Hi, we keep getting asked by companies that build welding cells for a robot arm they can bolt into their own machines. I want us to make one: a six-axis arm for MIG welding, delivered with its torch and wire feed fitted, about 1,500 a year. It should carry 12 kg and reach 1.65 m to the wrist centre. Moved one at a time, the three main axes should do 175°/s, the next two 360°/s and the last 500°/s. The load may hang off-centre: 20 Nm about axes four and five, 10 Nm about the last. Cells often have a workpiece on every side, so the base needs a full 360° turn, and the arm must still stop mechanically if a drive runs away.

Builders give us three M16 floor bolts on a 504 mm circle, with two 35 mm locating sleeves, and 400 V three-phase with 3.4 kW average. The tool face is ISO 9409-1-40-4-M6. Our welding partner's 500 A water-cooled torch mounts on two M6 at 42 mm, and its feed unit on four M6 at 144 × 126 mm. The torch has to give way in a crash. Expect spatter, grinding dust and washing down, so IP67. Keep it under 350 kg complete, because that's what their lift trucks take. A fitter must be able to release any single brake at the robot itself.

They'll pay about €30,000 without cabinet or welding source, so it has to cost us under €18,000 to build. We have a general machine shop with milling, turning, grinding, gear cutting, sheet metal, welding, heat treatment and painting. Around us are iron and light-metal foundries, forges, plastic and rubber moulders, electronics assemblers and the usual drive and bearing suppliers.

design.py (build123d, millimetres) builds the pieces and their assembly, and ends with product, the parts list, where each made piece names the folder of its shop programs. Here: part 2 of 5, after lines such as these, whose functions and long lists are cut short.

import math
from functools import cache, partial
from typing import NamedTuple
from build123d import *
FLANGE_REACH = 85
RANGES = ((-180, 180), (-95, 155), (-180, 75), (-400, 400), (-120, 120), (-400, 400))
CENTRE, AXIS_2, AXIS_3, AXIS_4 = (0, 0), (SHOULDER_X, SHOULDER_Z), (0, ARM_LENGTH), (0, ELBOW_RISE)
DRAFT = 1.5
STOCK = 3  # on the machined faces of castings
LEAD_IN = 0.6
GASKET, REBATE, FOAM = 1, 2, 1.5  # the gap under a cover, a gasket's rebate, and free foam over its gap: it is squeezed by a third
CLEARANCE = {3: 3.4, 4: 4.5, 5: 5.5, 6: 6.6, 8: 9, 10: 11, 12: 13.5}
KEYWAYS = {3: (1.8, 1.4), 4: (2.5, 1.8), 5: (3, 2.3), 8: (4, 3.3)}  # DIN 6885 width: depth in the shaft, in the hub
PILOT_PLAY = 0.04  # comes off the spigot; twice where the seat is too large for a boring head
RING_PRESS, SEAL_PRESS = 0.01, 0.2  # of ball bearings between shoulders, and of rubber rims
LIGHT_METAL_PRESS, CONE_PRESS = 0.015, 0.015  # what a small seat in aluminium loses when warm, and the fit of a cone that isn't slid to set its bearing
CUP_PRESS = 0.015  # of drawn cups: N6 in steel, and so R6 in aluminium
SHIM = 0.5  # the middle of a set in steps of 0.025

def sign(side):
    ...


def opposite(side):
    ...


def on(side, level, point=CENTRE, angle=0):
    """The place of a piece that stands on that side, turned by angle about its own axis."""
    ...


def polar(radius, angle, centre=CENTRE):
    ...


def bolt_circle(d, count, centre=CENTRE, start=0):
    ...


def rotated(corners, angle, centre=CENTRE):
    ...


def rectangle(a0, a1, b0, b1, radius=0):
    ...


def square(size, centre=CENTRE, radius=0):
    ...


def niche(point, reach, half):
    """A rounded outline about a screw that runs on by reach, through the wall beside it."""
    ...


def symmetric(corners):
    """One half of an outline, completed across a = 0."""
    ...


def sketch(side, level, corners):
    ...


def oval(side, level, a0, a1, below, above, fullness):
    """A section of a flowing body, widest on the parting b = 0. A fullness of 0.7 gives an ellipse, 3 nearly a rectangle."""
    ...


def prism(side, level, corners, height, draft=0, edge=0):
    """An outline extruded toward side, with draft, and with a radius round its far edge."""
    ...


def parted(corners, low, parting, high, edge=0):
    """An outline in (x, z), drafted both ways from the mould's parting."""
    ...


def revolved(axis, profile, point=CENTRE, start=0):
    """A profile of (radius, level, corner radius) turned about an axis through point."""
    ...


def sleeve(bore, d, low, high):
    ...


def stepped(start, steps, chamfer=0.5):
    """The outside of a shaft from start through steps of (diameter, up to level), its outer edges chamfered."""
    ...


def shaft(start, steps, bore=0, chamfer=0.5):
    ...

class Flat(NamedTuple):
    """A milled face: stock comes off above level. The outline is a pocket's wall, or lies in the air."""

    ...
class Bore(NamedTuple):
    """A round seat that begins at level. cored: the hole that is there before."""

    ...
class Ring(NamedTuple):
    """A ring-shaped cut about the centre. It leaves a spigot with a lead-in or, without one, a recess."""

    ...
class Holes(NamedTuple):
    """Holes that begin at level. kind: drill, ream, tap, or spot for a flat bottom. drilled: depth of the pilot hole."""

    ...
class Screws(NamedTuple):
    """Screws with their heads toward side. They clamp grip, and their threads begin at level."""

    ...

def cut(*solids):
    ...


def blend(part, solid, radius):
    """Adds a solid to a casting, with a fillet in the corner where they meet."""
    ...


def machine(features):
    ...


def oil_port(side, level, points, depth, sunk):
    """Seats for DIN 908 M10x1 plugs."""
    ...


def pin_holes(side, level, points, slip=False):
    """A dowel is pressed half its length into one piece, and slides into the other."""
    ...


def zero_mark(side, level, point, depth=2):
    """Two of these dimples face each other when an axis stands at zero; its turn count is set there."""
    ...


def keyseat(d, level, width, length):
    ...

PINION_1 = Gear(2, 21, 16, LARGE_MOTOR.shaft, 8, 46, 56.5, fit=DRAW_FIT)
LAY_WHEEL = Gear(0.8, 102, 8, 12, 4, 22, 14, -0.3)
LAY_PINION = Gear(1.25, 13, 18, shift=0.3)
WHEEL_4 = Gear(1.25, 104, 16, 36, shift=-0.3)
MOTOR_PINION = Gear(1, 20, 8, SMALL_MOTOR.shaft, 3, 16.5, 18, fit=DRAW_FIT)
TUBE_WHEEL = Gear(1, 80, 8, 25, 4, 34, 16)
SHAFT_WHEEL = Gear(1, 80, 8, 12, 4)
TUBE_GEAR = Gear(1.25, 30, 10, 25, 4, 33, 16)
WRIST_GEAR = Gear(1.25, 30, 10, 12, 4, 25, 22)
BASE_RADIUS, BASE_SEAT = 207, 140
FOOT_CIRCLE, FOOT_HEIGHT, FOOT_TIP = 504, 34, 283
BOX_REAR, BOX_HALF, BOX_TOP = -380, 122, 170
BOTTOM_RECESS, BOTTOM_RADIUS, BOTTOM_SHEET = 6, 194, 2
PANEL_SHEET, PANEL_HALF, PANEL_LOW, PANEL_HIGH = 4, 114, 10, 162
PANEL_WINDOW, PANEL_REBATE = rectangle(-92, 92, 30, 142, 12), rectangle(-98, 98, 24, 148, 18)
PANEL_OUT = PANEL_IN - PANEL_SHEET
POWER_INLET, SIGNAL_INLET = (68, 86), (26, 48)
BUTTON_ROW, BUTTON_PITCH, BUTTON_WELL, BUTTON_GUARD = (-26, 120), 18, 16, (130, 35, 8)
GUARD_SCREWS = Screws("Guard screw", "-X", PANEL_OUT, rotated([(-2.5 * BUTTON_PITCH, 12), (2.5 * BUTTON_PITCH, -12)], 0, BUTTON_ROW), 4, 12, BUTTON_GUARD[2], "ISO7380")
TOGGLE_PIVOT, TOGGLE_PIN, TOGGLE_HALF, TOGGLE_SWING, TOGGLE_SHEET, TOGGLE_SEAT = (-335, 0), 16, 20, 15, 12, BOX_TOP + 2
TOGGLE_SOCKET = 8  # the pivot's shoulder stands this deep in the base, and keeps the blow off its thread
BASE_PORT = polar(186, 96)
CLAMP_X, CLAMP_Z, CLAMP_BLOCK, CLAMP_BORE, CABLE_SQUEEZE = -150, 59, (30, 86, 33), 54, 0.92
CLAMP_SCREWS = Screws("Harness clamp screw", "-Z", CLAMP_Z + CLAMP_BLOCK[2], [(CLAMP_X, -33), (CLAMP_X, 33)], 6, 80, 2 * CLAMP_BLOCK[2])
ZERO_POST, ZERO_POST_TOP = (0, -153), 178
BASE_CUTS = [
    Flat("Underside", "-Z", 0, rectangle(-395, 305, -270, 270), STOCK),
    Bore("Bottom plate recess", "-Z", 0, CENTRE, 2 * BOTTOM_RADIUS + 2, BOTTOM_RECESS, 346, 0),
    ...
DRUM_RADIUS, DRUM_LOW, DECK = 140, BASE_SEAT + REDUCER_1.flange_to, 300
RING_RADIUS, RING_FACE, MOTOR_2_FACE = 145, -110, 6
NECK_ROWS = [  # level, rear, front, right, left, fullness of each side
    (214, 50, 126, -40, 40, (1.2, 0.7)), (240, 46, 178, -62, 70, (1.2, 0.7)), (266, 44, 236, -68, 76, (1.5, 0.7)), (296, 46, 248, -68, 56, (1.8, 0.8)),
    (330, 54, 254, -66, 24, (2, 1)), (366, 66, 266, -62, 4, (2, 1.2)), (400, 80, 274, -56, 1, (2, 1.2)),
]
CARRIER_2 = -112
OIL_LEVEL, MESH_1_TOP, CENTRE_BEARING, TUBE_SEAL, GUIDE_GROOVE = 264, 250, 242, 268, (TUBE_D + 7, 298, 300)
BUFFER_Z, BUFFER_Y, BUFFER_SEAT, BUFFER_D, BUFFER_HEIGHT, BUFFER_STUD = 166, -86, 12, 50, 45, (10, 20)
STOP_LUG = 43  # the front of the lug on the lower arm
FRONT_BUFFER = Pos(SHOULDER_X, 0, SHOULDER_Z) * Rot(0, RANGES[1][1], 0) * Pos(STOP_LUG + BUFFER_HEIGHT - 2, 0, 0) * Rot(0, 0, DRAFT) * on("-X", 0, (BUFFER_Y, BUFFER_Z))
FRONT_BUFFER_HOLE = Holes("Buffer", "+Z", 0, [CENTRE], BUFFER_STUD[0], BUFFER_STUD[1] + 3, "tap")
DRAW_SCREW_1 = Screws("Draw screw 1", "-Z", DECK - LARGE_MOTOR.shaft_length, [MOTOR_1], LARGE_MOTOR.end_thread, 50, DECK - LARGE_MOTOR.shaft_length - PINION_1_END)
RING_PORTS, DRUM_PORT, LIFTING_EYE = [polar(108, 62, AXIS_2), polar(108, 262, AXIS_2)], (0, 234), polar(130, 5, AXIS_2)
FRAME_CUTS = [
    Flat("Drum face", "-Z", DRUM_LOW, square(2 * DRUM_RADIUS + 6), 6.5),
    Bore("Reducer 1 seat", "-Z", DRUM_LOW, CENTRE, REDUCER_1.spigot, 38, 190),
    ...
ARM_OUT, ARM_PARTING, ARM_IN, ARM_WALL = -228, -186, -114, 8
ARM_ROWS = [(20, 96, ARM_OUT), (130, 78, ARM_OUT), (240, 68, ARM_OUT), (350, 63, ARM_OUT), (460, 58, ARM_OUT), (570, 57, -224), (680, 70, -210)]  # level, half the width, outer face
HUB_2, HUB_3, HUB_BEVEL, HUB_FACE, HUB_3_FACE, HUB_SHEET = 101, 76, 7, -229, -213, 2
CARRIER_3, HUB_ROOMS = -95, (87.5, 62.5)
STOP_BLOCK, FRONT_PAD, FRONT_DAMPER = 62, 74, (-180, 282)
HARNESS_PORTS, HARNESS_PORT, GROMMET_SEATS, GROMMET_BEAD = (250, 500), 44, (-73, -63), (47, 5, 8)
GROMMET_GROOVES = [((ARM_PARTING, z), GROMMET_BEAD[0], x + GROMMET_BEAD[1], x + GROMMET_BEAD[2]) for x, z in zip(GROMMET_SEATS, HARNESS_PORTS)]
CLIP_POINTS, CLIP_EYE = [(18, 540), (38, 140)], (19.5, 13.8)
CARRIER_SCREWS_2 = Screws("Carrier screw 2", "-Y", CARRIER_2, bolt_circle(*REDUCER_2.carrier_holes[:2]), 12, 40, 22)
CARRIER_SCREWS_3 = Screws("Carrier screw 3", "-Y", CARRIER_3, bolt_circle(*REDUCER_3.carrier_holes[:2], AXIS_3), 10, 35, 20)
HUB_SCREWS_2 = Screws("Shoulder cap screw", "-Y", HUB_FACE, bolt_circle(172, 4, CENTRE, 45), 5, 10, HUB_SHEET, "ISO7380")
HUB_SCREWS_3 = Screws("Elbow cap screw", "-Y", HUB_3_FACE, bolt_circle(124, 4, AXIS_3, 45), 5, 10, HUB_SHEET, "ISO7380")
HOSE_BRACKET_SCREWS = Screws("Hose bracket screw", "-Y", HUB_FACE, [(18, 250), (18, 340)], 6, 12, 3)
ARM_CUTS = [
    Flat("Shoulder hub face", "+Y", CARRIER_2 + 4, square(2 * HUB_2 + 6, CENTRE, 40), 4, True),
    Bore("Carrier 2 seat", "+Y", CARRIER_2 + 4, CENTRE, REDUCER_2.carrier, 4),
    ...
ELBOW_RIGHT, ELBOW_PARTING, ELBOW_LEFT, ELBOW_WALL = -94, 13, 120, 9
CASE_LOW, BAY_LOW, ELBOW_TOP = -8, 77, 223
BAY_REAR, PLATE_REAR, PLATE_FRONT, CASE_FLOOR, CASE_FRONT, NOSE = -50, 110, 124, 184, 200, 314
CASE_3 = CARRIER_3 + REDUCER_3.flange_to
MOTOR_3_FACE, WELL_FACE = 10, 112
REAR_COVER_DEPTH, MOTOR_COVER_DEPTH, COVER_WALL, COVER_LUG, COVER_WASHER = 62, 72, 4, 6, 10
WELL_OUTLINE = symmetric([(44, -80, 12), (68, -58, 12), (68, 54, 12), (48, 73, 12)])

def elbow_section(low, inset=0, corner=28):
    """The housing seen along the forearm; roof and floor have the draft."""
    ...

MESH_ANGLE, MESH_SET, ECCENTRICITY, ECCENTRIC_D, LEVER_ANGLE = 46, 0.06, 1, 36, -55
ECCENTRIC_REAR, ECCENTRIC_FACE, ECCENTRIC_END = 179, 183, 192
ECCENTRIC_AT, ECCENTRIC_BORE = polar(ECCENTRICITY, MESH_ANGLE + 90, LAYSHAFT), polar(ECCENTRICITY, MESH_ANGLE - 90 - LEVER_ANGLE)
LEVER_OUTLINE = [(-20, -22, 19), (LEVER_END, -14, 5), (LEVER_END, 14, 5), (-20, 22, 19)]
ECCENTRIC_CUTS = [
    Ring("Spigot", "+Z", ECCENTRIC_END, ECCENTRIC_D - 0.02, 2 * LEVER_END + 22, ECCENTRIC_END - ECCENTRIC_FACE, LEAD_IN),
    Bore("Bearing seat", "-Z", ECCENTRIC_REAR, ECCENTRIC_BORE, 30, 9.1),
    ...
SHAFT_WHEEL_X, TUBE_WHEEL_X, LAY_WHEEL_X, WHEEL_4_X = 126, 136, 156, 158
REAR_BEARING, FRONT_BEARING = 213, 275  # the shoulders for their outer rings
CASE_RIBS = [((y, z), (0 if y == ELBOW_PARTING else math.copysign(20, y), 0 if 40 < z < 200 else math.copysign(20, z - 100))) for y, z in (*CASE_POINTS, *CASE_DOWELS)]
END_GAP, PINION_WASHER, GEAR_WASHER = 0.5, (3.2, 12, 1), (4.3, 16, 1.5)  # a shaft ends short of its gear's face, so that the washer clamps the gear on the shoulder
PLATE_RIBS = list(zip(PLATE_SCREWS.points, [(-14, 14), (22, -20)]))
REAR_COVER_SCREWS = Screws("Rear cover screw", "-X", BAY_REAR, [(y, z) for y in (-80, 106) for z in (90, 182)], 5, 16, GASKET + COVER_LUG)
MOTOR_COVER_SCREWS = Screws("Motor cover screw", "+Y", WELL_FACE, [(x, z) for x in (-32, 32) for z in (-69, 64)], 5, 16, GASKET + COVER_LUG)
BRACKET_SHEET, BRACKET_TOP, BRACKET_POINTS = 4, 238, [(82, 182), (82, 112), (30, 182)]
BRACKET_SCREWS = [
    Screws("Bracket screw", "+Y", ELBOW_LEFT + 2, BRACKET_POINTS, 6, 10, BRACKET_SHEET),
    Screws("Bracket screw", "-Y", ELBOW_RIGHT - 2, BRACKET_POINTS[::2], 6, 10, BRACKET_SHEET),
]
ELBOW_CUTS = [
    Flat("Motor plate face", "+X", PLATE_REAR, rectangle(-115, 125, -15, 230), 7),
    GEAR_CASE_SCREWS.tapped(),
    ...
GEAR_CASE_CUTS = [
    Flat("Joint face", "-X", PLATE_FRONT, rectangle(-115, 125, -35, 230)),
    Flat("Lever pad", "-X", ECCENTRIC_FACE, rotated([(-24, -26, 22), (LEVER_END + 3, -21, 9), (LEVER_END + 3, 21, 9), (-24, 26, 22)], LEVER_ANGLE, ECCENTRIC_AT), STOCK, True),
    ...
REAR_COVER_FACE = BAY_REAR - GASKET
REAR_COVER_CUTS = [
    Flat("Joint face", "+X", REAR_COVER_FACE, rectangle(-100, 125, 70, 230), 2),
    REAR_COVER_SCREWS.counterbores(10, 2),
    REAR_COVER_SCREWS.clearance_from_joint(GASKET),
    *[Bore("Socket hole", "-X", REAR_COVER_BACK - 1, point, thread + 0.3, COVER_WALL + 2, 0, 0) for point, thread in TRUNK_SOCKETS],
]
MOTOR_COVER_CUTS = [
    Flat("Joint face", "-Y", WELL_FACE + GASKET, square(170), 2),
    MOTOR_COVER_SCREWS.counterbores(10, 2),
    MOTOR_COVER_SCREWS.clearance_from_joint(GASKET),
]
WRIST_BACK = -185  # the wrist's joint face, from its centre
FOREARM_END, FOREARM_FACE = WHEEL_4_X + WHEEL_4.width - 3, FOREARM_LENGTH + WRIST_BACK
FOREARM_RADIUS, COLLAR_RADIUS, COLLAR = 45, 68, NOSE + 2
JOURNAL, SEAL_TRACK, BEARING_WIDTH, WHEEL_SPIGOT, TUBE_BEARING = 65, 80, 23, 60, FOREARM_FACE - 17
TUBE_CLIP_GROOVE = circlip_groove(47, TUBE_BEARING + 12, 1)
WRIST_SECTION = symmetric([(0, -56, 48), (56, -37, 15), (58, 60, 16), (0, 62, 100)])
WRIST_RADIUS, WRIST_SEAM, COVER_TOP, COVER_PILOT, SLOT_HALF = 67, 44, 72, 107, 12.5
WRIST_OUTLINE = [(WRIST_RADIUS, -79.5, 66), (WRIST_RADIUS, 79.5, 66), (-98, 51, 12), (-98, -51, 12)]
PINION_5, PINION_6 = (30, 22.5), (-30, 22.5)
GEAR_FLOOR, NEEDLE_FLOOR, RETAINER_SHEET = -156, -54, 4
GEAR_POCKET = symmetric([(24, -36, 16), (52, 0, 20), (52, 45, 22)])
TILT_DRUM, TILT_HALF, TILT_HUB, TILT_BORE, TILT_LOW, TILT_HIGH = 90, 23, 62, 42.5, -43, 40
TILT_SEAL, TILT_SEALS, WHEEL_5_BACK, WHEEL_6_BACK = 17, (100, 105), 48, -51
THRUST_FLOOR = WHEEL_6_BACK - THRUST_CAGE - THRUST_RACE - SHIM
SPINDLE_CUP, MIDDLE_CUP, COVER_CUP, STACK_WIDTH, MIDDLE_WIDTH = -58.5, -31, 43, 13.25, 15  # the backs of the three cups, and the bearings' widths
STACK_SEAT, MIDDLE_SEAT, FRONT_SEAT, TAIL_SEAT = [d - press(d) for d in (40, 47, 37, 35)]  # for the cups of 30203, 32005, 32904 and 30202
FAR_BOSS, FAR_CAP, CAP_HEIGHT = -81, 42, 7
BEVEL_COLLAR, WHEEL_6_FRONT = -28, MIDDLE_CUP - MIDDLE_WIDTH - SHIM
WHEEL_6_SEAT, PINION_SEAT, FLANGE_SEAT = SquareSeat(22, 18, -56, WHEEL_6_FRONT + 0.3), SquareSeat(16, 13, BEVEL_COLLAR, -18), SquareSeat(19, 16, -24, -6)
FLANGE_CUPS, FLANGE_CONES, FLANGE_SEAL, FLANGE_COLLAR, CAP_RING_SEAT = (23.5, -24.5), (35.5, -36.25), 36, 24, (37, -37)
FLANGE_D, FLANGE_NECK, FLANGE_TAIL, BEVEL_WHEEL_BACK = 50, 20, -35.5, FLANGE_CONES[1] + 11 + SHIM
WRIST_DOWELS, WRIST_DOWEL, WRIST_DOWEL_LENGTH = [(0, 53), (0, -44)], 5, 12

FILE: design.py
WHEEL_4_SCREWS = Screws("Wheel screw 4", "-X", FOREARM_END, bolt_circle(49, 12), 5, 16, 7)
WRIST_SCREWS = Screws("Wrist screw", "-X", WRIST_BACK, symmetric([(44, -30), (43, 49)]), 6, 25, 14)
RETAINER_SCREWS = Screws("Retainer screw", "-X", GEAR_FLOOR, symmetric([(43, 2), (11, 37.5)]), 4, 12, RETAINER_SHEET, "ISO7380")
SIDE_GEAR_X = WRIST_BACK + 1
WRIST_GEAR_SCREWS = Screws("Wrist gear screw", "-X", SIDE_GEAR_X + END_GAP, [PINION_5, PINION_6], 4, 10, END_GAP + GEAR_WASHER[2], "ISO7380")
WHEEL_5_SCREWS = Screws("Wheel screw 5", "+Y", TILT_HIGH, [p for k, p in enumerate(bolt_circle(53, 12)) if k % 6 != 3], 4, 16, WHEEL_5_BACK - TILT_HIGH)
END_SCREW = Screws("End screw", "-Z", FLANGE_TAIL, [CENTRE], 6, 16, FLANGE_TAIL - FLANGE_CONES[1] + 2, "ISO7380")
COVER_SCREWS = Screws("Wrist cover screw", "+Y", WRIST_SEAM, [*[polar(59, a) for a in (-75, -24, 24, 75)], (-33, 52), (-83, 41), (-86, 5), (-83, -41), (-33, -52)], 5, 16, 8)
FLANGE_BACK = FOREARM_FACE - WRIST_SCREWS.grip
LOCKNUT_THREAD_END = REAR_BEARING - BEARING_WIDTH + 3
JOURNAL_PROFILE = stepped(FOREARM_END, [(WHEEL_SPIGOT - PILOT_PLAY, FOREARM_END + 5), (JOURNAL, FRONT_BEARING + BEARING_WIDTH), (SEAL_TRACK, COLLAR), (2 * COLLAR_RADIUS + 12, COLLAR + 3)], 1)[:-3]
FOREARM_CUTS = [
    Flat("Wrist face", "+X", FOREARM_FACE, square(130), 6),
    Bore("Bearing and seal seat", "+X", FOREARM_FACE, CENTRE, 47 - RING_PRESS, FOREARM_FACE - TUBE_BEARING, 34),
    Bore("Seal seat", "+X", TUBE_BEARING, CENTRE, 42, 8, 34),
    Holes("Wrist gear screw room", "+X", FOREARM_FACE, WRIST_GEAR_SCREWS.points, GEAR_WASHER[1] + 3, 4, "spot"),
    Holes("Wrist screw", "+X", FOREARM_FACE, WRIST_SCREWS.points, 7, 20, through=True),
    *[Flat("Dowel slot", "+X", FOREARM_FACE - 5, rectangle(-2.51, 2.51, z - 3.5, z + 3.5, 2.5), 5, True) for _, z in WRIST_DOWELS],
    zero_mark("-Y", -COLLAR_RADIUS, (COLLAR + 4, 0)),
    WHEEL_4_SCREWS.tapped(),
    *[Flat("Screw seat", side, sign(side) * y, rectangle(FLANGE_BACK - 12, FLANGE_BACK, low, high, 4.5), 60 - y, True) for side in ("+Y", "-Y") for y, low, high in ((37, 39, 70), (38, -55, -20))],
]
WRIST_PORT, WRIST_PORT_SEAT, PAD_TOP, WRIST_PADS = (-134, 30), 53, 59, (rectangle(-131, -103, -16, 0, 3), rectangle(-157, -144, -17, 19, 3))
# Two drilled ways join the rear room to the rooms of the hypoid wheels. A second plug, over wheel 6, fills and drains them
WRIST_WALL, WRIST_OIL_WAYS, WRIST_FILLER, WRIST_FILLER_SEAT = -62, symmetric([(30, -12)]), (0, -30), 59
NOSE_SCREW = Screws("Nose screw", "+X", WRIST_RADIUS - 1.5, [(27, 0)], 5, 6, 0, "ISO7380")  # it shuts the thread for a calibration tool
WRIST_CUTS = [
    Flat("Cover face", "+Y", WRIST_SEAM, rectangle(-100, 82, -82, 82, 11), 15, True),
    Bore("Cover pilot", "+Y", WRIST_SEAM, CENTRE, COVER_PILOT, WRIST_SEAM - TILT_HALF - 0.5, 90),
    Bore("Near seal seat", "+Y", TILT_HALF + 0.5, CENTRE, TILT_SEALS[1], TILT_HALF + 0.5 - TILT_SEAL, 88, 0.5),
    Bore("Drum room", "+Y", TILT_SEAL, CENTRE, TILT_SEALS[0] + 2, 2 * TILT_SEAL - 0.5, 84, 0),
    Bore("Far seal seat", "+Y", 0.5 - TILT_SEAL, CENTRE, TILT_SEALS[0], TILT_HALF + 0.5 - TILT_SEAL, 92, 0.5),
    Bore("Wheel room", "+Y", -TILT_HALF, CENTRE, 92, -TILT_HALF - THRUST_FLOOR - 2.5, 0, 0),
    Bore("Thrust race seat", "+Y", THRUST_FLOOR + 2.5, CENTRE, 65, 2.5),
    Bore("Bevel shaft way", "+Y", THRUST_FLOOR, CENTRE, 35, 4, 0, 0),
    Bore("Cap seat", "-Y", FAR_BOSS, CENTRE, FAR_CAP, CAP_HEIGHT + 0.5),
    Bore("Bearing seat", "-Y", FAR_BOSS + CAP_HEIGHT + 0.5, CENTRE, STACK_SEAT, SPINDLE_CUP - FAR_BOSS - CAP_HEIGHT - 0.5, 0, 0),
    COVER_SCREWS.tapped(),
    Holes("Calibration pad", "+Y", PAD_TOP, [(-110, -8), (-124, -8), (-121, 14)], 4, 8, "tap"),
    NOSE_SCREW.counterbores(14, 3),
    NOSE_SCREW.tapped(drilled=9.5),
    *oil_port("+Y", WRIST_PORT_SEAT, [WRIST_PORT], 18, 6),
    Flat("Joint face", "-X", WRIST_BACK, square(130), 6),
    Flat("Gear pocket", "-X", GEAR_FLOOR, GEAR_POCKET, GEAR_FLOOR - WRIST_BACK, True),
    *[Bore("Pinion bearing seat", "-X", GEAR_FLOOR, p, 32 - LIGHT_METAL_PRESS, 13) for p in (PINION_5, PINION_6)],
    Holes("Needle bearing way", "-X", GEAR_FLOOR + 13, [PINION_5, PINION_6], 22.5, NEEDLE_FLOOR - GEAR_FLOOR - 27),
    Holes("Needle bearing seat", "-X", NEEDLE_FLOOR - 14, [PINION_5, PINION_6], 22 - CUP_PRESS - LIGHT_METAL_PRESS, 14, "ream"),
    Holes("Oil way", "-X", WRIST_WALL, WRIST_OIL_WAYS, 11, 24, through=True),
    Holes("Pinion way", "-X", NEEDLE_FLOOR, [PINION_5, PINION_6], 13.5, 24, through=True),
    Holes("Dowel", "-X", WRIST_BACK, WRIST_DOWELS, WRIST_DOWEL, 8, "ream"),
    WRIST_SCREWS.tapped(),
    RETAINER_SCREWS.tapped(),
    *[Flat("Flange clearance", side, sign(side) * 48, rectangle(-108, -28, -27, 27, 14), 20, True) for side in ("+Z", "-Z")],
    *[Flat("Slot", side, -sign(side), rectangle(-52, 82, -SLOT_HALF, SLOT_HALF, 11), WRIST_RADIUS + 3, True) for side in ("+Z", "-Z")],
    *oil_port("+Z", WRIST_FILLER_SEAT, [WRIST_FILLER], 20, 10),
    zero_mark("+Z", WRIST_RADIUS + 2, (0, -SLOT_HALF - 4), 3.5),
]
STACK_TOP = COVER_CUP + STACK_WIDTH
COVER_PILOT_END, COVER_SPIGOT, COVER_GROOVE = 38, (COVER_CUP + 2, STACK_TOP + SHIM), (COVER_PILOT - 2.4, 40, 42)
WRIST_COVER_CUTS = [
    Bore("Spigot end", "-Y", COVER_SPIGOT[0] - STOCK, CENTRE, 34, STOCK, 0, 0),
    Ring("Pilot end", "-Y", COVER_PILOT_END - STOCK, 70, 116, STOCK),
    Ring("Pilot and joint face", "-Y", COVER_PILOT_END, COVER_PILOT - 2 * PILOT_PLAY, 226, WRIST_SEAM - COVER_PILOT_END, LEAD_IN),
    Ring("Wheel room", "-Y", COVER_PILOT_END, 52, 95, WHEEL_5_BACK + 2 - COVER_PILOT_END),
    Ring("Bearing spigot", "-Y", COVER_SPIGOT[0], 17 + CONE_PRESS, 60, COVER_SPIGOT[1] - COVER_SPIGOT[0], LEAD_IN),
    Flat("Zero notch", "+Y", WRIST_SEAM + 9, rectangle(52, 72, -2, 2, 1.95), 9, True),
    COVER_SCREWS.clearance_from_joint(),
    COVER_SCREWS.counterbores(13, 16),
]

# ---------------------------------------------------------------- electrics
BOARD_THICKNESS, BOARD_HOLE, STANDOFF = 1.6, 3.2, 14
BOARD_SEAT = PANEL_OUT + STANDOFF
BRAKE_BOARD, BRAKE_BOARD_AT = (124, 36), BUTTON_ROW
MEASUREMENT_BOARD, MEASUREMENT_BOARD_AT = (94, 64), (-41, 67)
BUTTON_HOLE, SIGNAL_HOLE = 10, 25
BATTERY, BATTERY_D, BATTERY_LENGTH, CLIP_SHEET, EARTH_STUD = (-284, -50), 34, 62, 0.8, (40, 92)
BATTERY_AXIS, BATTERY_STUDS = (BATTERY[1], BOTTOM_RECESS + CLIP_SHEET + BATTERY_D / 2), bolt_circle(54, 2, BATTERY, 90)
BRAKE_PLUG = (-30, -12)
MEASUREMENT_PLUGS = {"resolver 1": (-28, 27), "resolver 2": (-8, 27), "resolvers 3 to 6": (20, 26), "serial link": (28, -27), "battery": (-32, -27)}


def board_holes(size, centre=CENTRE):
    return [(centre[0] + i * (size[0] / 2 - 4.5), centre[1] + j * (size[1] / 2 - 4.5)) for i in (-1, 1) for j in (-1, 1)]


INLET_SCREWS = Screws("Inlet screw", "-X", PANEL_OUT, [(POWER_INLET[0] + y, POWER_INLET[1] + z) for y in (-16, 16) for z in (-51.5, 51.5)], 4, 10, 6)  # size 16B housing
BOARD_SCREWS = Screws("Board screw", "+X", BOARD_SEAT, [*board_holes(BRAKE_BOARD, BRAKE_BOARD_AT), *board_holes(MEASUREMENT_BOARD, MEASUREMENT_BOARD_AT)], 3, 6, BOARD_THICKNESS)

# ---------------------------------------------------------------- welding equipment
ADAPTER_D, ADAPTER_FACE, SPACER_PILOT, SPACER_FACE = 88, FLANGE_REACH + 11, 54, 136
CRASH_JOINT, STEM_FACE, HOLDER_FACE, HOLDER_BACK = 166, 250, 23, -20
MAGNET = (40, 20)
MAGNET_SEAT = CRASH_JOINT - 3.5 - MAGNET[1]
TORCH, TORCH_MOTOR, TORCH_TOP, TORCH_NUT = (52, 110), 293, 128, 394
NECK_STRAIGHT, NECK_RADIUS, NECK_BEND, NECK_END, NOZZLE_LENGTH = 492, 90, 48, 22, 52
FEEDER_OUTLET, FEEDER_PLUG, FEEDER_FRONT, OUTLET_LENGTH, OUTLET_RISE = (61, 328), (2, 333), 198, 96, 12
GAS_NIPPLE = (-96, 219)  # a spare union, with no hose on it
HOSE_D, CONDUIT_D, CONDUIT_LENGTH, CONDUIT_PITCH, CONTROL_CABLE = 28, 36, 868, 7, 5
HOSE_PATH = [(423, 114, 340), (489, 146, 293), (656, 202, 197), (748, 211, 150), (821, 180, 125), (866, 130, 119), (892, 62, 116), (913, -12, 83)]
PROTECTOR_D, PROTECTOR_EYE = 51, 21.6
PROTECTORS = [(28, 250), (252, 60), (546, 340), (623, 335), (690, 335), (763, 340), (850, 300)]  # along the hose, angle of the control cable's eye
FLANGE_SCREWS = Screws("Flange screw", "+Z", FLANGE_REACH, bolt_circle(40, 4, CENTRE, 45), 6, 14, 6)  # ISO 9409-1-40-4-M6
FLANGE_DOWEL = polar(20, 90)
SPACER_SCREWS = Screws("Spacer screw", "+Z", ADAPTER_FACE, bolt_circle(80, 6), 4, 14, 7)
CRASH_SCREWS = Screws("Crash box screw", "+Z", SPACER_FACE, bolt_circle(56, 4), 5, 16, 9)
STEM_SCREWS = Screws("Stem screw", "+X", STEM_FACE, [(0, -9), (0, 9)], 6, 25, 14)
TORCH_SCREWS = Screws("Torch screw", "-Y", HOLDER_FACE, [(272, 84), (314, 84)], 6, 25, 15)
FEEDER_SCREWS = Screws("Feeder screw", "-Z", BRACKET_TOP, rectangle(40, 184, -44, 82), 6, 12, BRACKET_SHEET, "ISO7380")
TOOL_FLANGE_CUTS = [
    FLANGE_SCREWS.tapped(through=9.5),
    Holes("Dowel 6 H7", "+Z", FLANGE_REACH, [FLANGE_DOWEL], 6, 6, "ream"),
    END_SCREW.tapped(),
    zero_mark("+X", FLANGE_D / 2, (0, FLANGE_REACH - 4.5), 1),
]
# The bevel wheel goes in edgewise, through the two notches
TILT_CUTS = [
    Holes("Wheel screw 5", "+Z", TILT_HIGH, WHEEL_5_SCREWS.points, 4, 10, "tap"),
    Flat("Wheel notches", "+Z", -2, rectangle(-6.5, 6.5, -28, 28, 6.45), TILT_HIGH + 2, True),
    zero_mark("-Y", -TILT_DRUM / 2, (0, -8), 1),
]
BEVEL_ROOM = (54, -22.5, 6.5)
# Each joint between flange and torch has a pilot and a dowel, or two dowels. The head of the crash box sits on three cones, which fit one way only
ADAPTER_PIN, SPACER_PIN, STEM_PINS, TORCH_PINS = polar(38, 30), polar(28, 225), [(-10, 0), (10, 0)], [(263, 84), (323, 84)]
CRASH_PILOT, INDEX_CONES, INDEX_CONE = 40, [polar(27, angle) for angle in (45, 150, 300)], (8, 4)
ADAPTER_CUTS = [
    FLANGE_SCREWS.counterbores(11, 8),
    FLANGE_SCREWS.clearance(),
    SPACER_SCREWS.tapped(through=ADAPTER_FACE - FLANGE_REACH),
    Holes("Dowel", "+Z", ADAPTER_FACE + 2, [FLANGE_DOWEL], 6.02, ADAPTER_FACE + 2 - FLANGE_REACH, "ream", True),
    pin_holes("+Z", ADAPTER_FACE, [ADAPTER_PIN]),
]
SPACER_CUTS = [SPACER_SCREWS.clearance_from_joint(), CRASH_SCREWS.tapped(), pin_holes("-Z", ADAPTER_FACE, [ADAPTER_PIN], slip=True), pin_holes("+Z", SPACER_FACE, [SPACER_PIN])]
HOLDER_OUTLINE = [(STEM_FACE, -20, 3), (316, -20, 8), (330, 60, 20), (330, 100, 8), (242, 100, 8), (242, 62, 6), (272, 40, 9), (STEM_FACE + 14, 20, 9), (STEM_FACE, 20, 3)]
HOLDER_CUTS = [
    Flat("Step", "-Y", TORCH_SCREWS.seat, rectangle(STEM_SCREWS.seat, 350, -40, 120, 11), 29, True),
    Flat("Step", "-Y", TORCH_SCREWS.seat, rectangle(222, 290, 24, 120, 11), 29, True),
    TORCH_SCREWS.clearance(),
    STEM_SCREWS.clearance_from_joint(),
    pin_holes("-X", STEM_FACE, STEM_PINS),
    pin_holes("+Y", HOLDER_FACE, TORCH_PINS),
]
PANEL_CUTS = [screws.tapped(through=PANEL_SHEET) for screws in (INLET_SCREWS, GUARD_SCREWS)]
FEEDER_BRACKET_CUTS = [Holes("Gas nipple", "+Y", BRACKET_SCREWS[0].seat, [GAS_NIPPLE], 10.2, BRACKET_SHEET, through=True)]

# ---------------------------------------------------------------- shafts; z runs along each
TUBE_FRONT, SHAFT_FRONT = FOREARM_FACE + 11, FOREARM_FACE + 35
PINION_THREAD = SIDE_GEAR_X + WRIST_GEAR.length
DRIVE_TUBE_STEPS = [(25, TUBE_WHEEL_X + TUBE_WHEEL.length), (28, TUBE_BEARING), (25, TUBE_FRONT)]
DRIVE_TUBE_BORE, NEEDLE_SEAT = 15, (16 - CUP_PRESS, 14)
DRIVE_SHAFT_STEPS = [(10, PLATE_FRONT), (12, SHAFT_FRONT)]
LAYSHAFT_STEPS = [(10, PLATE_FRONT), (12, LAY_WHEEL_X), (13.8, WHEEL_4_X - 1), (LAY_PINION.tip, WHEEL_4_X - 1 + LAY_PINION.width), (13.8, ECCENTRIC_REAR), (10, ECCENTRIC_REAR + 9)]
SHAFTS_REAR, BEVEL_SHAFT_END, SPINDLE_NUT = PLATE_FRONT - 6, -78, SPINDLE_CUP - STACK_WIDTH
SPINDLE_THREAD_END = SPINDLE_NUT + 2
BEVEL_SHAFT_STEPS = [(17, WHEEL_6_SEAT.low), (WHEEL_6_SEAT.d, WHEEL_6_SEAT.high), (25 + CONE_PRESS, MIDDLE_CUP), (30, BEVEL_COLLAR), (PINION_SEAT.d, PINION_SEAT.high)]
FLANGE_STEPS = [(15, FLANGE_SEAT.low), (FLANGE_SEAT.d, FLANGE_CUPS[0] - 1), (20 + CONE_PRESS, FLANGE_CONES[0] + SHIM), (FLANGE_COLLAR, 42)]
# shaft diameter, middle, width, length
LAYSHAFT_KEYS = [(12, LAY_WHEEL_X - 7, 4, 12)]
TUBE_KEYS = [(25, TUBE_WHEEL_X + 8, 4, 12), (25, TUBE_FRONT - 8, 4, 12)]
SHAFT_KEYS = [(12, SHAFT_FRONT - 11, 4, 12), (12, SHAFT_WHEEL_X + 4, 4, 8)]


# ---------------------------------------------------------------- castings
# Each has a skin as the pattern gives it, with its machining stock, and a room that cores or sand leave.
@cache
def base_skin():
    with BuildPart() as skin:
        add(revolved("Z", [(0, -STOCK), (BASE_RADIUS, -STOCK), (204, 100, 6), (186, 119, 10), (99, 132, 4), (97, 147), (0, 147)], start=52))
        box = prism("+Z", -STOCK, rectangle(BOX_REAR - 5.5, -120, -BOX_HALF, BOX_HALF, 14), 200, 1.1)
        box = box.cut(prism("+Y", -150, [(-400, BOX_TOP), (-246, BOX_TOP, 16), (-196, 104, 16), (-100, 104), (-100, 200), (-400, 200)], 300)).solid()
        blend(skin, box.fillet(8, [edge for edge in box.edges() if edge.center().Z > 100]), 8)
        blend(skin, prism("+Z", BOX_TOP - 6, [(-368, -26, 14), (-258, -62, 10), (-258, 62, 10), (-368, 26, 14)], 18, 3), 3)
        for angle in (0, 120, 240):
            blend(skin, prism("+Z", -STOCK, rotated([(170, -74), (FOOT_TIP, -36, 28), (FOOT_TIP, 36, 28), (170, 74)], angle), FOOT_HEIGHT + STOCK, 2, 4), 10)
        add(prism("+Z", 116, square(20, ZERO_POST, 6), ZERO_POST_TOP - 116, 2))
        for angle in range(-135, 136, 15):
            if angle % 120 not in (15, 105):
                add(prism("+Z", 112, rectangle(90, 180, -5, 5, 4), 32, 2).cut(prism("+Y", -8, [(80, 146), (190, 119), (190, 150), (80, 150)], 16)).rotate(Axis.Z, angle))
        for angle in (0, 120, 240):
            for hand in (1, -1):
                rib = prism("+Z", 20, rotated(rectangle(-76, 96, -9, 9, 6), -12 * hand, (172, 50 * hand)), 116, DRAFT)
                add(rib.cut(prism("+Y", -90, [(80, 129), (204, 129, 10), (272, 22), (300, 22), (300, 150), (80, 150)], 180)).rotate(Axis.Z, angle))
                add(prism("+Z", 20, [(197, 22 * hand), (215, 40 * hand), (194, 44 * hand)], 76, DRAFT).rotate(Axis.Z, angle))  # it fills the sharp corner between rib and drum
    return skin.part


@cache
def base_room():
    with BuildPart() as room:
        add(revolved("Z", [(0, -8), (175, -8), (176, 24), (196, 28, 4), (194, 96, 6), (180, 109, 8), (104, 120, 6), (92, 116, 6), (0, 116)]))
        add(prism("-Z", 28, rectangle(-351, -100, -93, 93, 14), 36, DRAFT))
        box = prism("+Z", 27, rectangle(-364, -110, -111, 111, 12), 133, DRAFT, 6)
        add(box.cut(prism("+Y", -150, [(-300, 170), (-260, 170), (-203, 96, 20), (-100, 96), (-100, 200), (-300, 200)], 300)))
        # bosses keep the tapped holes blind
        cut(prism("-Z", 162, square(34, TOGGLE_PIVOT, 15), 23 + TOGGLE_SOCKET, 5), prism("-Z", 162, rectangle(-346, -254, -118, -77, 12), 16, 5), prism("-Z", 118, square(30, BASE_PORT, 14), 38, 2))
        cut(prism("-Z", 122, rectangle(CLAMP_X - 14, CLAMP_X + 14, -47, 47, 10), 122 - CLAMP_SCREWS.level + STOCK, 3))
        add(prism("-X", -350, PANEL_WINDOW, 42))
    return room.part


def make_base():
    with BuildPart() as base:
        add(base_skin())
        cut(base_room())
        machine(BASE_CUTS)
    return base.part


def stop_sector():
    """Its two flanks end axis 2, each through a buffer."""
    ahead, behind = STOP_LUG + BUFFER_HEIGHT - 2, -BUFFER_SEAT - BUFFER_HEIGHT + 1
    front = rotated([(ahead, 70), (ahead, BUFFER_Z + 26, 4), (ahead + 18, BUFFER_Z + 26, 12), (ahead + 72, BUFFER_Z, 12)], -RANGES[1][1], AXIS_2)
    rear = rotated([(behind - 30, 130, 12), (behind - 12, BUFFER_Z + 21, 4), (behind, BUFFER_Z + 21, 4), (behind, 95)], -RANGES[1][0], AXIS_2)
    return [*front, (*polar(168, 240, AXIS_2), 120), *rear]


@cache
def frame_skin():
    with BuildPart() as skin:
        add(revolved("Z", [(0, DRUM_LOW - 7), (DRUM_RADIUS, DRUM_LOW - 7), (DRUM_RADIUS, 291, 22), (0, 297)], start=90) & parted(rectangle(-160, 160, DRUM_LOW - 6, 320), -150, 0, 150))
        loft([oval("+Z", *row) for row in NECK_ROWS])
        blend(skin, revolved("Y", [(0, RING_FACE - STOCK), (119, RING_FACE - STOCK), (122, -102, 10), (RING_RADIUS - 2, -72, 20), (RING_RADIUS, 0), (RING_RADIUS - 0.2, 7, 6), (130, 7, 6), (122, 2, 6), (0, 2)], AXIS_2, -90), 5)
        blend(skin, parted([(-128, 232), (-182, 270, 12), (-182, DECK + 5, 8), (40, DECK + 5, 8), (40, 232)], -76, 0, 76, 5), 5)
        blend(skin, prism("+Y", 0, square(146, AXIS_2, 14), MOTOR_2_FACE + STOCK, 5), 4)
        relief = rotated(rectangle(-30, STOP_LUG + BUFFER_HEIGHT + 8, BUFFER_Z - 19, BUFFER_Z + 34, 6), -RANGES[1][1], AXIS_2)
        cut(prism("+Y", BUFFER_Y + 14, relief, 18, 5))  # room for the front buffer to bulge
        add(prism("-Y", 0, stop_sector(), 108, DRAFT))
    return skin.part


@cache
def frame_rooms():
    collar, roof = CENTRE_BEARING - STOCK, CENTRE_BEARING + 10 - STOCK
    drum = revolved("Z", [(0, 170), (96, 170), (96, 218), (129, 224, 8), (129, 281, 12), (59, 284, 4), (58, collar), (47, collar), (47, roof), (28, roof), (28, 310), (0, 310)])
    vents = [prism(side, sign(side) * 45, rectangle(-8, 8, CENTRE_BEARING + 12, OIL_LEVEL + 2, 3), 19) for side in ("+Y", "-Y")]  # they let the air out of the collar
    ring = revolved("Y", [(0, -118), (109, -118), (108, -78), (90, -78), (90, -46), (133, -44, 8), (133, -15, 8), (23, -15), (23, 14), (0, 14)], AXIS_2)
    return drum.fuse(*vents), ring.cut(revolved("Y", sleeve(0, 34, -46, -10), LIFTING_EYE))

def make_frame():
    with BuildPart() as frame:
        add(frame_skin())
        cut(*frame_rooms())
        machine(FRAME_CUTS)
        cut(revolved("Z", sleeve(0, *GUIDE_GROOVE)), FRONT_BUFFER_HOLE.solids()[0].moved(FRONT_BUFFER))
    return frame.part


def arm_section(level, half, outside, wall=0):
    """Across the lower arm: widest at the parting, broadly bevelled toward the outside."""
    w, outer, inner, bevel = half - wall, outside + wall, ARM_IN - wall, (ARM_PARTING - outside - wall) / 2
    return sketch("+Z", level, symmetric([(w - bevel, outer, 0.6 * bevel), (w - 1, outer + bevel, 0.6 * bevel), (w, ARM_PARTING), (w - 2.5, inner, 14 - wall)]))


@cache
def arm_skin():
    back = -BUFFER_SEAT - STOCK
    with BuildPart() as skin:
        loft([arm_section(*row) for row in ARM_ROWS])
        for radius, cap, face, point in ((HUB_2, HUB_FACE, CARRIER_2, CENTRE), (HUB_3, HUB_3_FACE, CARRIER_3, AXIS_3)):
            add(revolved("Y", [(0, cap - STOCK), (radius - HUB_BEVEL - 1, cap - STOCK), (radius - 0.6, cap + 14, 20), (radius, ARM_PARTING), (radius - 2.5, face + 4 + STOCK), (0, face + 4 + STOCK)], point))
        blend(skin, prism("+Y", ARM_IN - 6, [(back - 1, 139, 8), (44, 139, 8), (44, 196, 14), (24, 218, 14), (-34, 218, 8), (-40, 200, 6), (back - 1, 200, 6)], 22, DRAFT, 4), 4)
        add(prism("+Y", ARM_IN, rectangle(back, STOP_LUG, 146, 192, 8), 42, DRAFT, 3))
        add(parted(rectangle(40, FRONT_PAD + 4, FRONT_DAMPER[1] - 31, FRONT_DAMPER[1] + 31, 6), -210, ARM_PARTING, -150, 3))
        add(prism("+Y", ARM_PARTING, rectangle(-STOP_BLOCK - 5, STOP_BLOCK + 5, 574, 637, 8), 89, DRAFT, 4))
        for x, z in zip(GROMMET_SEATS, HARNESS_PORTS):
            add(revolved("X", [(0, x - 4), (28, x - 3), (31, x + 14), (0, x + 14)], (ARM_PARTING, z)))
        for point in (*CLIP_POINTS, *HOSE_BRACKET_SCREWS.points):
            add(revolved("Y", [(0, HUB_FACE - STOCK), (10, HUB_FACE - STOCK), (14, ARM_OUT + 7), (0, ARM_OUT + 7)], point))
    return skin.part


def hub_rooms():
    rooms = []
    for screws, cap_screws, radius, point in ((CARRIER_SCREWS_2, HUB_SCREWS_2, HUB_ROOMS[0], CENTRE), (CARRIER_SCREWS_3, HUB_SCREWS_3, HUB_ROOMS[1], AXIS_3)):
        mouth, floor = cap_screws.level - 5, screws.seat - 2
        ribs = [prism("-Y", floor + 1, rotated(niche((math.dist(cap_screws.points[0], point), 0), (12, 0), 9), 45 + 90 * k, point), floor - mouth + 2, 1.2) for k in range(4)]
        rooms.append(revolved("Y", [(0, mouth), (radius, mouth), (radius - 2.6, floor, 5), (0, floor)], point).cut(*ribs))
    return rooms


@cache
def arm_room():
    with BuildPart() as room:
        loft([arm_section(*row, ARM_WALL) for row in ARM_ROWS])
        add(parted(rectangle(-90, 90, 100, 628, 50), ARM_OUT, ARM_PARTING, ARM_IN), mode=Mode.INTERSECT)
        for z in HARNESS_PORTS:
            add(revolved("X", sleeve(0, HARNESS_PORT - 6, -84, -30), (ARM_PARTING, z)))
    return room.part


def make_lower_arm():
    with BuildPart() as arm:
        add(arm_skin())
        cut(arm_room(), *hub_rooms())
        machine(ARM_CUTS)
        cut(*[revolved("X", sleeve(0, *groove), point) for point, *groove in GROMMET_GROOVES])
    return arm.part


@cache
def elbow_skin():
    with BuildPart() as skin:
        for rear, section in ((BAY_REAR - 5, elbow_section(BAY_LOW, corner=10)), (66, elbow_section(CASE_LOW))):
            add(prism("+X", rear - 5, section, 190) & parted(rectangle(rear, PLATE_REAR + 5, -30, 250), -100, ELBOW_PARTING, 126))
        add(revolved("Y", [(0, CASE_3 - STOCK), (82, CASE_3 - STOCK), (84, ELBOW_PARTING), (0, ELBOW_PARTING)]))
        add(prism("+Y", ELBOW_PARTING, symmetric([(46, -84, 14), (72, -60, 14), (72, 56, 14), (40, 86, 14)]), WELL_FACE + STOCK - ELBOW_PARTING, DRAFT))
        add(parted([(30, -76, 10), (92, -68, 10), (92, 0, 10), (30, 0, 10)], -36, ELBOW_PARTING, 60, 5))
        add(prism("-Y", ELBOW_RIGHT + 4, [(79, 73, 3), (107, 65.5, 3), (107, 116, 3), (79, 116, 3)], 46, DRAFT))  # the lug that ends axis 3 both ways
        for screws in BRACKET_SCREWS:
            for point in screws.points:
                add(revolved("Z", [(0, -5), (12, -5), (10, STOCK), (0, STOCK)]).moved(on(screws.side, screws.level, point)))
    return skin.part


@cache
def elbow_room():
    with BuildPart() as room:
        add(prism("+X", BAY_REAR - 12, elbow_section(BAY_LOW + 9, ELBOW_WALL, 10), 184))
        add(prism("+X", 84, elbow_section(CASE_LOW, ELBOW_WALL), 38))
        cut(*[prism("+X", BAY_REAR - 15, niche(*rib, 9), 190) for rib in CASE_RIBS])
        cut(prism("+Y", ELBOW_LEFT - ELBOW_WALL - 2, square(18, BRACKET_POINTS[1], 8), 4))
        add(prism("+Z", -57, [(40, -28, 3), (75, -28, 3), (75, 34, 4), (62, 34, 4), (62, -12, 3), (40, -12, 3)], 24))  # the oil way to both plugs
        add(revolved("Y", [(0, CASE_3 - 10), (63.5, CASE_3 - 10), (63, -38), (72, -34, 4), (72, -10, 6), (17, -10), (17, 20), (0, 20)]))
        add(prism("-Y", WELL_FACE + 10, square(114, CENTRE, 14), WELL_FACE + 10 - MOTOR_3_FACE - STOCK, DRAFT))
        add(prism("+Z", 50, rectangle(-20, 20, 22, 96, 10), 50))  # the way of motor 3's cables
    return room.part


def make_elbow_housing():
    with BuildPart() as housing:
        add(elbow_skin())
        cut(elbow_room())
        machine(ELBOW_CUTS)
    return housing.part


@cache
def gear_case_skin():
    rim = PLATE_FRONT - STOCK
    with BuildPart() as skin:
        add(prism("+X", rim, elbow_section(CASE_LOW), CASE_FRONT - rim, DRAFT, 14))
        blend(skin, revolved("X", [(0, 190), (75, 190), (COLLAR_RADIUS + 2, NOSE + STOCK), (0, NOSE + STOCK)], AXIS_4), 8)
        add(prism("+X", rim, rectangle(-89, 30, -28, 50, 8), 215 - rim, DRAFT, 3))
        blend(skin, prism("+X", 190, rectangle(-12, 12, 26, 60, 6), 80, 3, 3), 5)
        hollow = prism("+X", rim - 1, elbow_section(CASE_LOW, ELBOW_WALL), CASE_FLOOR - rim + 1, 2, 4)
        ribs = [prism("-X", CASE_FLOOR + 1, niche(*rib, 12.5), CASE_FLOOR - rim + 3, 3) for rib in CASE_RIBS]
        hollow = hollow.cut(*[prism("-X", CASE_FLOOR + 2, niche(*rib, 10), CASE_FLOOR - rim + 5, 3) for rib in PLATE_RIBS])
        cut(hollow.cut(*ribs, prism("-X", CASE_FLOOR + 1, rotated(LEVER_OUTLINE, LEVER_ANGLE, ECCENTRIC_AT), CASE_FLOOR + 3 - ECCENTRIC_FACE, 5)))
    return skin.part


def gear_case_room():
    return revolved("X", [(0, 175), (47, 175), (47, REAR_BEARING - STOCK), (43, REAR_BEARING - STOCK), (43, 222), (60, 228, 6), (60, 260, 6), (43, 266), (43, FRONT_BEARING + STOCK), (47, FRONT_BEARING + STOCK), (47, 322), (0, 322)], AXIS_4)


def make_gear_case():
    with BuildPart() as case:
        add(gear_case_skin())
        cut(gear_case_room())
        machine(GEAR_CASE_CUTS)
    return case.part


def cup(side, face, outside, inside, depth, niches):
    """A die-cast cover of even wall. Each screw sits in a niche of its flank."""
    rim, top = face - sign(side) * 1.5, face + sign(side) * (depth + 1)
    room = prism(side, rim, inside, depth + 1.5 - COVER_WALL, 2, 4)
    with BuildPart() as cover:
        add(prism(side, rim, outside, depth + 1.5, 2, 7))
        cut(room.cut(*[prism(opposite(side), top, niche(*n, 8 + COVER_WALL), depth + 3, 2) for n in niches]))
        cut(*[prism(opposite(side), top, niche(*n, 8), depth - COVER_LUG - 0.5, 2) for n in niches])
    return cover.part


@cache
def rear_cover_skin():
    niches = [((y, z), (math.copysign(22, y), -22 if z < 100 else 0)) for y, z in REAR_COVER_SCREWS.points]
    return cup("-X", REAR_COVER_FACE, elbow_section(BAY_LOW, corner=10), elbow_section(BAY_LOW, COVER_WALL, 12), REAR_COVER_DEPTH, niches)


def make_rear_cover():
    with BuildPart() as cover:
        add(rear_cover_skin())
        machine(REAR_COVER_CUTS)
    return cover.part


@cache
def motor_cover_skin():
    niches = [((x, z), (0, math.copysign(22, z))) for x, z in MOTOR_COVER_SCREWS.points]
    return cup("+Y", WELL_FACE + GASKET, WELL_OUTLINE, symmetric([(42.5, -76, 8), (64, -56, 8), (64, 52, 8), (46.5, 69, 8)]), MOTOR_COVER_DEPTH, niches)


def make_motor_cover():
    with BuildPart() as cover:
        add(motor_cover_skin())
        machine(MOTOR_COVER_CUTS)
    return cover.part


@cache
def forearm_skin():
    journal, track = JOURNAL / 2 + STOCK, SEAL_TRACK / 2 + STOCK
    with BuildPart() as skin:
        add(revolved("X", [(0, FOREARM_END - 4), (journal, FOREARM_END - 2), (journal, 290), (track, 295), (track, COLLAR - 4), (COLLAR_RADIUS, COLLAR - 2), (COLLAR_RADIUS, 328, 8), (FOREARM_RADIUS, 350, 16), (FOREARM_RADIUS, FOREARM_FACE - 5), (0, FOREARM_FACE - 5)]))
        for hand in (1, -1):  # the flats along the tube
            cut(prism("+Z", -50, [(362, 46 * hand), (376, 41.5 * hand), (566, 41.5 * hand), (580, 46 * hand)], 100))
        blend(skin, (prism("+X", FLANGE_BACK - 10, WRIST_SECTION, 40) & parted(rectangle(FLANGE_BACK - 4, FOREARM_FACE + 4, -80, 80), -60, 0, 60)).solid(), 6)
    return skin.part


def forearm_room():
    return revolved("X", [(0, 160), (18.5, 160), (18.5, 296), (35, 340, 20), (35, 562, 10), (17.5, 580), (17.5, 620), (0, 620)])


def make_forearm():
    with BuildPart() as forearm:
        add(forearm_skin())
        cut(forearm_room())
        cut(revolved("X", [(0, FOREARM_END), *JOURNAL_PROFILE, (JOURNAL_PROFILE[-1][0], FOREARM_END - 8), (0, FOREARM_END - 8)]))
        machine(FOREARM_CUTS)
        cut(revolved("X", sleeve(0, *TUBE_CLIP_GROOVE)))
    return forearm.part


@cache
def wrist_skin():
    waist = [(0, -58, 60), (55, -44, 16), (58, 55, 16), (0, 57, 100), (-52, 55, 18), (-50, -44, 18)]
    throat = [(0, -58, 60), (38, -50, 16), (40, 54, 16), (0, 56, 100), (-46, 54, 18), (-44, -50, 18)]
    with BuildPart() as skin:
        loft([sketch("+X", WRIST_BACK - 8, WRIST_SECTION), sketch("+X", -165, WRIST_SECTION), sketch("+X", -104, waist), sketch("+X", -50, throat)], ruled=True)
        add(parted(rectangle(WRIST_BACK - 4, 0, -80, 80), -60, 0, 60), mode=Mode.INTERSECT)
        add(prism("+Y", 0, [(WRIST_RADIUS + 1, -80.7, 67), (WRIST_RADIUS + 1, 80.7, 67), (-99, 52, 13), (-99, -52, 13)], WRIST_SEAM + STOCK, DRAFT))
        add(prism("-Y", 0, [(WRIST_RADIUS + 1, -80.7, 67), (WRIST_RADIUS + 1, 80.7, 67), (-99, 52, 13), (-99, -52, 13)], 44, DRAFT, 10))
        add(revolved("Y", [(0, FAR_BOSS), (28, FAR_BOSS, 4), (33, -61, 5), (52, -59, 8), (58, -36), (0, -36)]))
        add([prism("+Y", PAD_TOP - 9, pad, 9, 3, 1) for pad in WRIST_PADS])
        cut(revolved("Y", [(0, -49), (42.5, -49, 4), (46.5, 50), (0, 50)]))
    return skin.part


@cache
def wrist_room():
    with BuildPart() as room:
        add(prism("+X", WRIST_BACK - 10, symmetric([(22, -33, 14), (49, 1, 18), (49, 42, 20)]), GEAR_FLOOR - STOCK - WRIST_BACK + 10))
        add(prism("+X", GEAR_FLOOR - 6, symmetric([(20, -33, 8), (38, -17, 5), (38, -4, 5), (11, 1, 18), (11, 33, 8)]), WRIST_WALL - GEAR_FLOOR + 6, 0, 2))
        loft([sketch("+X", x, rectangle(-right, left, -36, 43, 12)) for x, right, left in ((-138, 44, 44), (-110, 43, 43), (-96, 38, 26), (-69, 37, 25))], ruled=True)
    return room.part


def make_wrist_housing():
    with BuildPart() as housing:
        add(wrist_skin())
        cut(wrist_room())
        machine(WRIST_CUTS)
    return housing.part


@cache
def wrist_cover_skin():
    shoulder = [(64, -76, 63), (64, 76, 63), (-95, 48.5, 12), (-95, -48.5, 12)]
    with BuildPart() as skin:
        add(prism("+Y", WRIST_SEAM - 2, WRIST_OUTLINE, 12, 3))
        loft([sketch("+Y", WRIST_SEAM + 10, shoulder), sketch("+Y", COVER_TOP, rectangle(-33, 31, -31, 31, 30))], ruled=True)
        add(revolved("Y", [(0, 60), (13, 60), (12, COVER_TOP + 1.5, 1), (0, COVER_TOP + 1.5)]))
        add(revolved("Y", [(0, 36), (55, 36), (56, WRIST_SEAM), (0, WRIST_SEAM)]))
        cut(revolved("Y", [(0, 36), (45.5, 36), (44.5, 48, 2), (33.5, 48), (32.5, 63, 5), (15, 63, 5), (13.5, 43), (0, 43)]))
    return skin.part


def make_wrist_cover():
    with BuildPart() as cover:
        add(wrist_cover_skin())
        machine(WRIST_COVER_CUTS)
        cut(revolved("Y", sleeve(COVER_GROOVE[0], COVER_PILOT, *COVER_GROOVE[1:])))
    return cover.part


# ---------------------------------------------------------------- gears and shafts
def half_tooth(gear, r):
    """Half the angle that an involute tooth of 20 degrees spans at the radius r."""
    m, z = gear.module, gear.teeth
    pressure = math.acos(min(m * z / 2 * math.cos(math.radians(20)) / r, 1))
    thickness = math.pi / 2 + 2 * gear.shift * math.tan(math.radians(20)) - gear.backlash / m
    return math.degrees(thickness / z + math.tan(math.radians(20)) - math.radians(20) - math.tan(pressure) + pressure)


def tooth_outline(gear):
    """The first tooth is on +x; each flank is two arcs through points of the involute, or one above 40 teeth."""
    m, z, half_angle = gear.module, gear.teeth, partial(half_tooth, gear)
    base, root, tip = m * z / 2 * math.cos(math.radians(20)), gear.tip / 2 - 2.25 * m, gear.tip / 2
    foot, edges = max(base, root), []
    radii = [foot + (tip - foot) * share for share in (0, 0.1, 0.3, 0.65, 1)]
    for k in range(z):
        middle = 360 * k / z
        for hand in (-1, 1):
            flank = [polar(r, middle + hand * half_angle(r)) for r in radii]
            edges += [Edge.make_three_point_arc(*flank[::2])] if z > 40 else [Edge.make_three_point_arc(*flank[:3]), Edge.make_three_point_arc(*flank[2:])]
            if root < base:
                edges.append(Edge.make_line(polar(root, middle + hand * half_angle(foot)), flank[0]))
        edges.append(Edge.make_three_point_arc(*[polar(tip, middle + hand * half_angle(tip)) for hand in (-1, 0, 1)]))
        edges.append(Edge.make_three_point_arc(*[polar(root, middle + a) for a in (half_angle(foot), 180 / z, 360 / z - half_angle(foot))]))
    return Face(Wire(edges))


def keyway_reach(gear):
    return gear.bore / 2 + KEYWAYS[gear.key][1]


def gear_blank(gear):
    """What the lathe leaves: a rim and a bore, each with a lead-in at both ends, and the hub."""
    r, end = gear.hole / 2, gear.length or gear.width
    hub = [(gear.hub / 2, gear.width), (gear.hub / 2, end - 0.3), (gear.hub / 2 - 0.3, end)] if gear.hub else []
    return [(r, 0.4), (r + 0.4, 0), *stepped(0, [(gear.tip, gear.width)], LEAD_IN), *hub, (r + 0.4, end), (r, end - 0.4)]


def hob(gear, level=0):
    """Cuts the tooth gaps into a blank."""
    rim = revolved("Z", sleeve(0, gear.tip + 2, level, level + gear.width))
    cut(rim.cut(Solid.extrude(tooth_outline(gear).moved(Pos(0, 0, level)), (0, 0, gear.width))))


def spur_gear(gear):
    with BuildPart() as wheel:
        add(revolved("Z", gear_blank(gear)))
        cut(prism("+Z", 0, rectangle(0, keyway_reach(gear), -gear.key / 2, gear.key / 2), gear.length or gear.width))
        hob(gear)
    return wheel.part


# The teeth stand on solid steel beyond the shaft's end. The hob runs out in a neck, and the slotter of the keyway in a groove.
PINION_1_NECK, PINION_1_CHAMFER, PINION_1_GROOVE = (35, PINION_1.width, DRAW_SCREW_1.grip - 5), 3, (32, DRAW_SCREW_1.grip, DRAW_SCREW_1.grip + 3)
PINION_1_PROFILE = [*shaft(0, [(PINION_1.hub, PINION_1.length)], CLEARANCE[DRAW_SCREW_1.size], LEAD_IN)[:-1], (PINION_1.hole / 2 + 0.4, PINION_1.length), (PINION_1.hole / 2, PINION_1.length - 0.4),
                    (PINION_1.hole / 2, DRAW_SCREW_1.grip), (CLEARANCE[DRAW_SCREW_1.size] / 2, DRAW_SCREW_1.grip)]


def make_motor_1_pinion():
    (neck, low, high), hub = PINION_1_NECK, PINION_1.hub / 2
    with BuildPart() as pinion:
        add(revolved("Z", PINION_1_PROFILE))
        cut(revolved("Z", [(neck / 2, low), (hub, low), (hub, high + PINION_1_CHAMFER), (hub - PINION_1_CHAMFER, high), (neck / 2, high)]), revolved("Z", sleeve(0, *PINION_1_GROOVE)))
        cut(prism("-Z", PINION_1.length, rectangle(0, keyway_reach(PINION_1), -PINION_1.key / 2, PINION_1.key / 2), PINION_1.length - PINION_1_GROOVE[2]))
        hob(PINION_1)
    return pinion.part


def make_lay_wheel():
    return spur_gear(LAY_WHEEL)


def make_motor_pinion():
    return spur_gear(MOTOR_PINION)


def make_tube_wheel():
    return spur_gear(TUBE_WHEEL)


def make_shaft_wheel():
    return spur_gear(SHAFT_WHEEL)


def make_tube_gear():
    return spur_gear(TUBE_GEAR)


def make_wrist_gear():
    return spur_gear(WRIST_GEAR)


WHEEL_4_WEB = (WHEEL_4_SCREWS.seat - WHEEL_4_X, FOREARM_END - WHEEL_4_X)
WHEEL_4_PROFILE = [(WHEEL_4.bore / 2, WHEEL_4_WEB[0]), (31, WHEEL_4_WEB[0]), (31, 0), (WHEEL_4.tip / 2, 0), (WHEEL_4.tip / 2, WHEEL_4.width), (WHEEL_SPIGOT / 2 + 0.4, WHEEL_4.width),
                   (WHEEL_SPIGOT / 2, WHEEL_4.width - 0.4), (WHEEL_SPIGOT / 2, WHEEL_4_WEB[1]), (WHEEL_4.bore / 2, WHEEL_4_WEB[1])]
WHEEL_4_CUTS = [Holes("Wheel screw 4", "+Z", WHEEL_4_WEB[1], WHEEL_4_SCREWS.points, CLEARANCE[5], WHEEL_4_SCREWS.grip, through=True)]


def make_axis_4_wheel():
    with BuildPart() as wheel:
        add(revolved("Z", WHEEL_4_PROFILE))
        machine(WHEEL_4_CUTS)
        hob(WHEEL_4)
    return wheel.part


LAYSHAFT_PROFILE = shaft(SHAFTS_REAR, LAYSHAFT_STEPS, chamfer=0.3)
DRIVE_SHAFT_PROFILE = shaft(SHAFTS_REAR, DRIVE_SHAFT_STEPS, chamfer=0.4)
BEVEL_SHAFT_PROFILE = shaft(BEVEL_SHAFT_END, BEVEL_SHAFT_STEPS, chamfer=0.4)


def make_layshaft():
    with BuildPart() as layshaft:
        add(revolved("Z", LAYSHAFT_PROFILE))
        machine([keyseat(*key) for key in LAYSHAFT_KEYS])
        hob(LAY_PINION, WHEEL_4_X - 1)
    return layshaft.part


def make_eccentric():
    with BuildPart() as eccentric:
        add(prism("+Z", ECCENTRIC_REAR, LEVER_OUTLINE, ECCENTRIC_END - ECCENTRIC_REAR))
        machine(ECCENTRIC_CUTS)
    return eccentric.part


DRIVE_TUBE_PROFILE = [(DRIVE_TUBE_BORE / 2, TUBE_WHEEL_X + NEEDLE_SEAT[1]), (NEEDLE_SEAT[0] / 2, TUBE_WHEEL_X + NEEDLE_SEAT[1]), *shaft(TUBE_WHEEL_X, DRIVE_TUBE_STEPS, NEEDLE_SEAT[0]),
                      (NEEDLE_SEAT[0] / 2, TUBE_FRONT - NEEDLE_SEAT[1]), (DRIVE_TUBE_BORE / 2, TUBE_FRONT - NEEDLE_SEAT[1])]


def make_drive_tube():
    with BuildPart() as tube:
        add(revolved("Z", DRIVE_TUBE_PROFILE))
        machine([keyseat(*key) for key in TUBE_KEYS])
    return tube.part


def make_drive_shaft():
    with BuildPart() as rod:
        add(revolved("Z", DRIVE_SHAFT_PROFILE))
        machine([keyseat(*key) for key in SHAFT_KEYS])
    return rod.part


def make_bevel_shaft():
    with BuildPart() as spindle:
        add(revolved("Z", BEVEL_SHAFT_PROFILE))
        machine([WHEEL_6_SEAT, PINION_SEAT])
    return spindle.part


TILT_PROFILE = [(MIDDLE_SEAT / 2, MIDDLE_CUP), (MIDDLE_SEAT / 2, TILT_LOW + 0.5), (24, TILT_LOW), *stepped(TILT_LOW, [(TILT_HUB, -TILT_HALF), (TILT_DRUM, TILT_HALF), (TILT_HUB - PILOT_PLAY, TILT_HIGH)], 0.8),
                (TILT_BORE / 2 + 0.5, TILT_HIGH), (TILT_BORE / 2, TILT_HIGH - 0.5), (TILT_BORE / 2, MIDDLE_CUP)]


def seats_inward(mouth, steps):
    """A bore that narrows through steps of (diameter, down to level), with a lead-in to each."""
    way, profile = math.copysign(0.5, -mouth), [(steps[0][0] / 2, mouth)]
    for (d, level), (narrower, _) in zip(steps, steps[1:]):
        profile += [(r, level) for r in sorted({d / 2, round(narrower) / 2 + 0.5}, reverse=True)] + [(narrower / 2, level + way)]
    return [*profile, (steps[-1][0] / 2, steps[-1][1])]
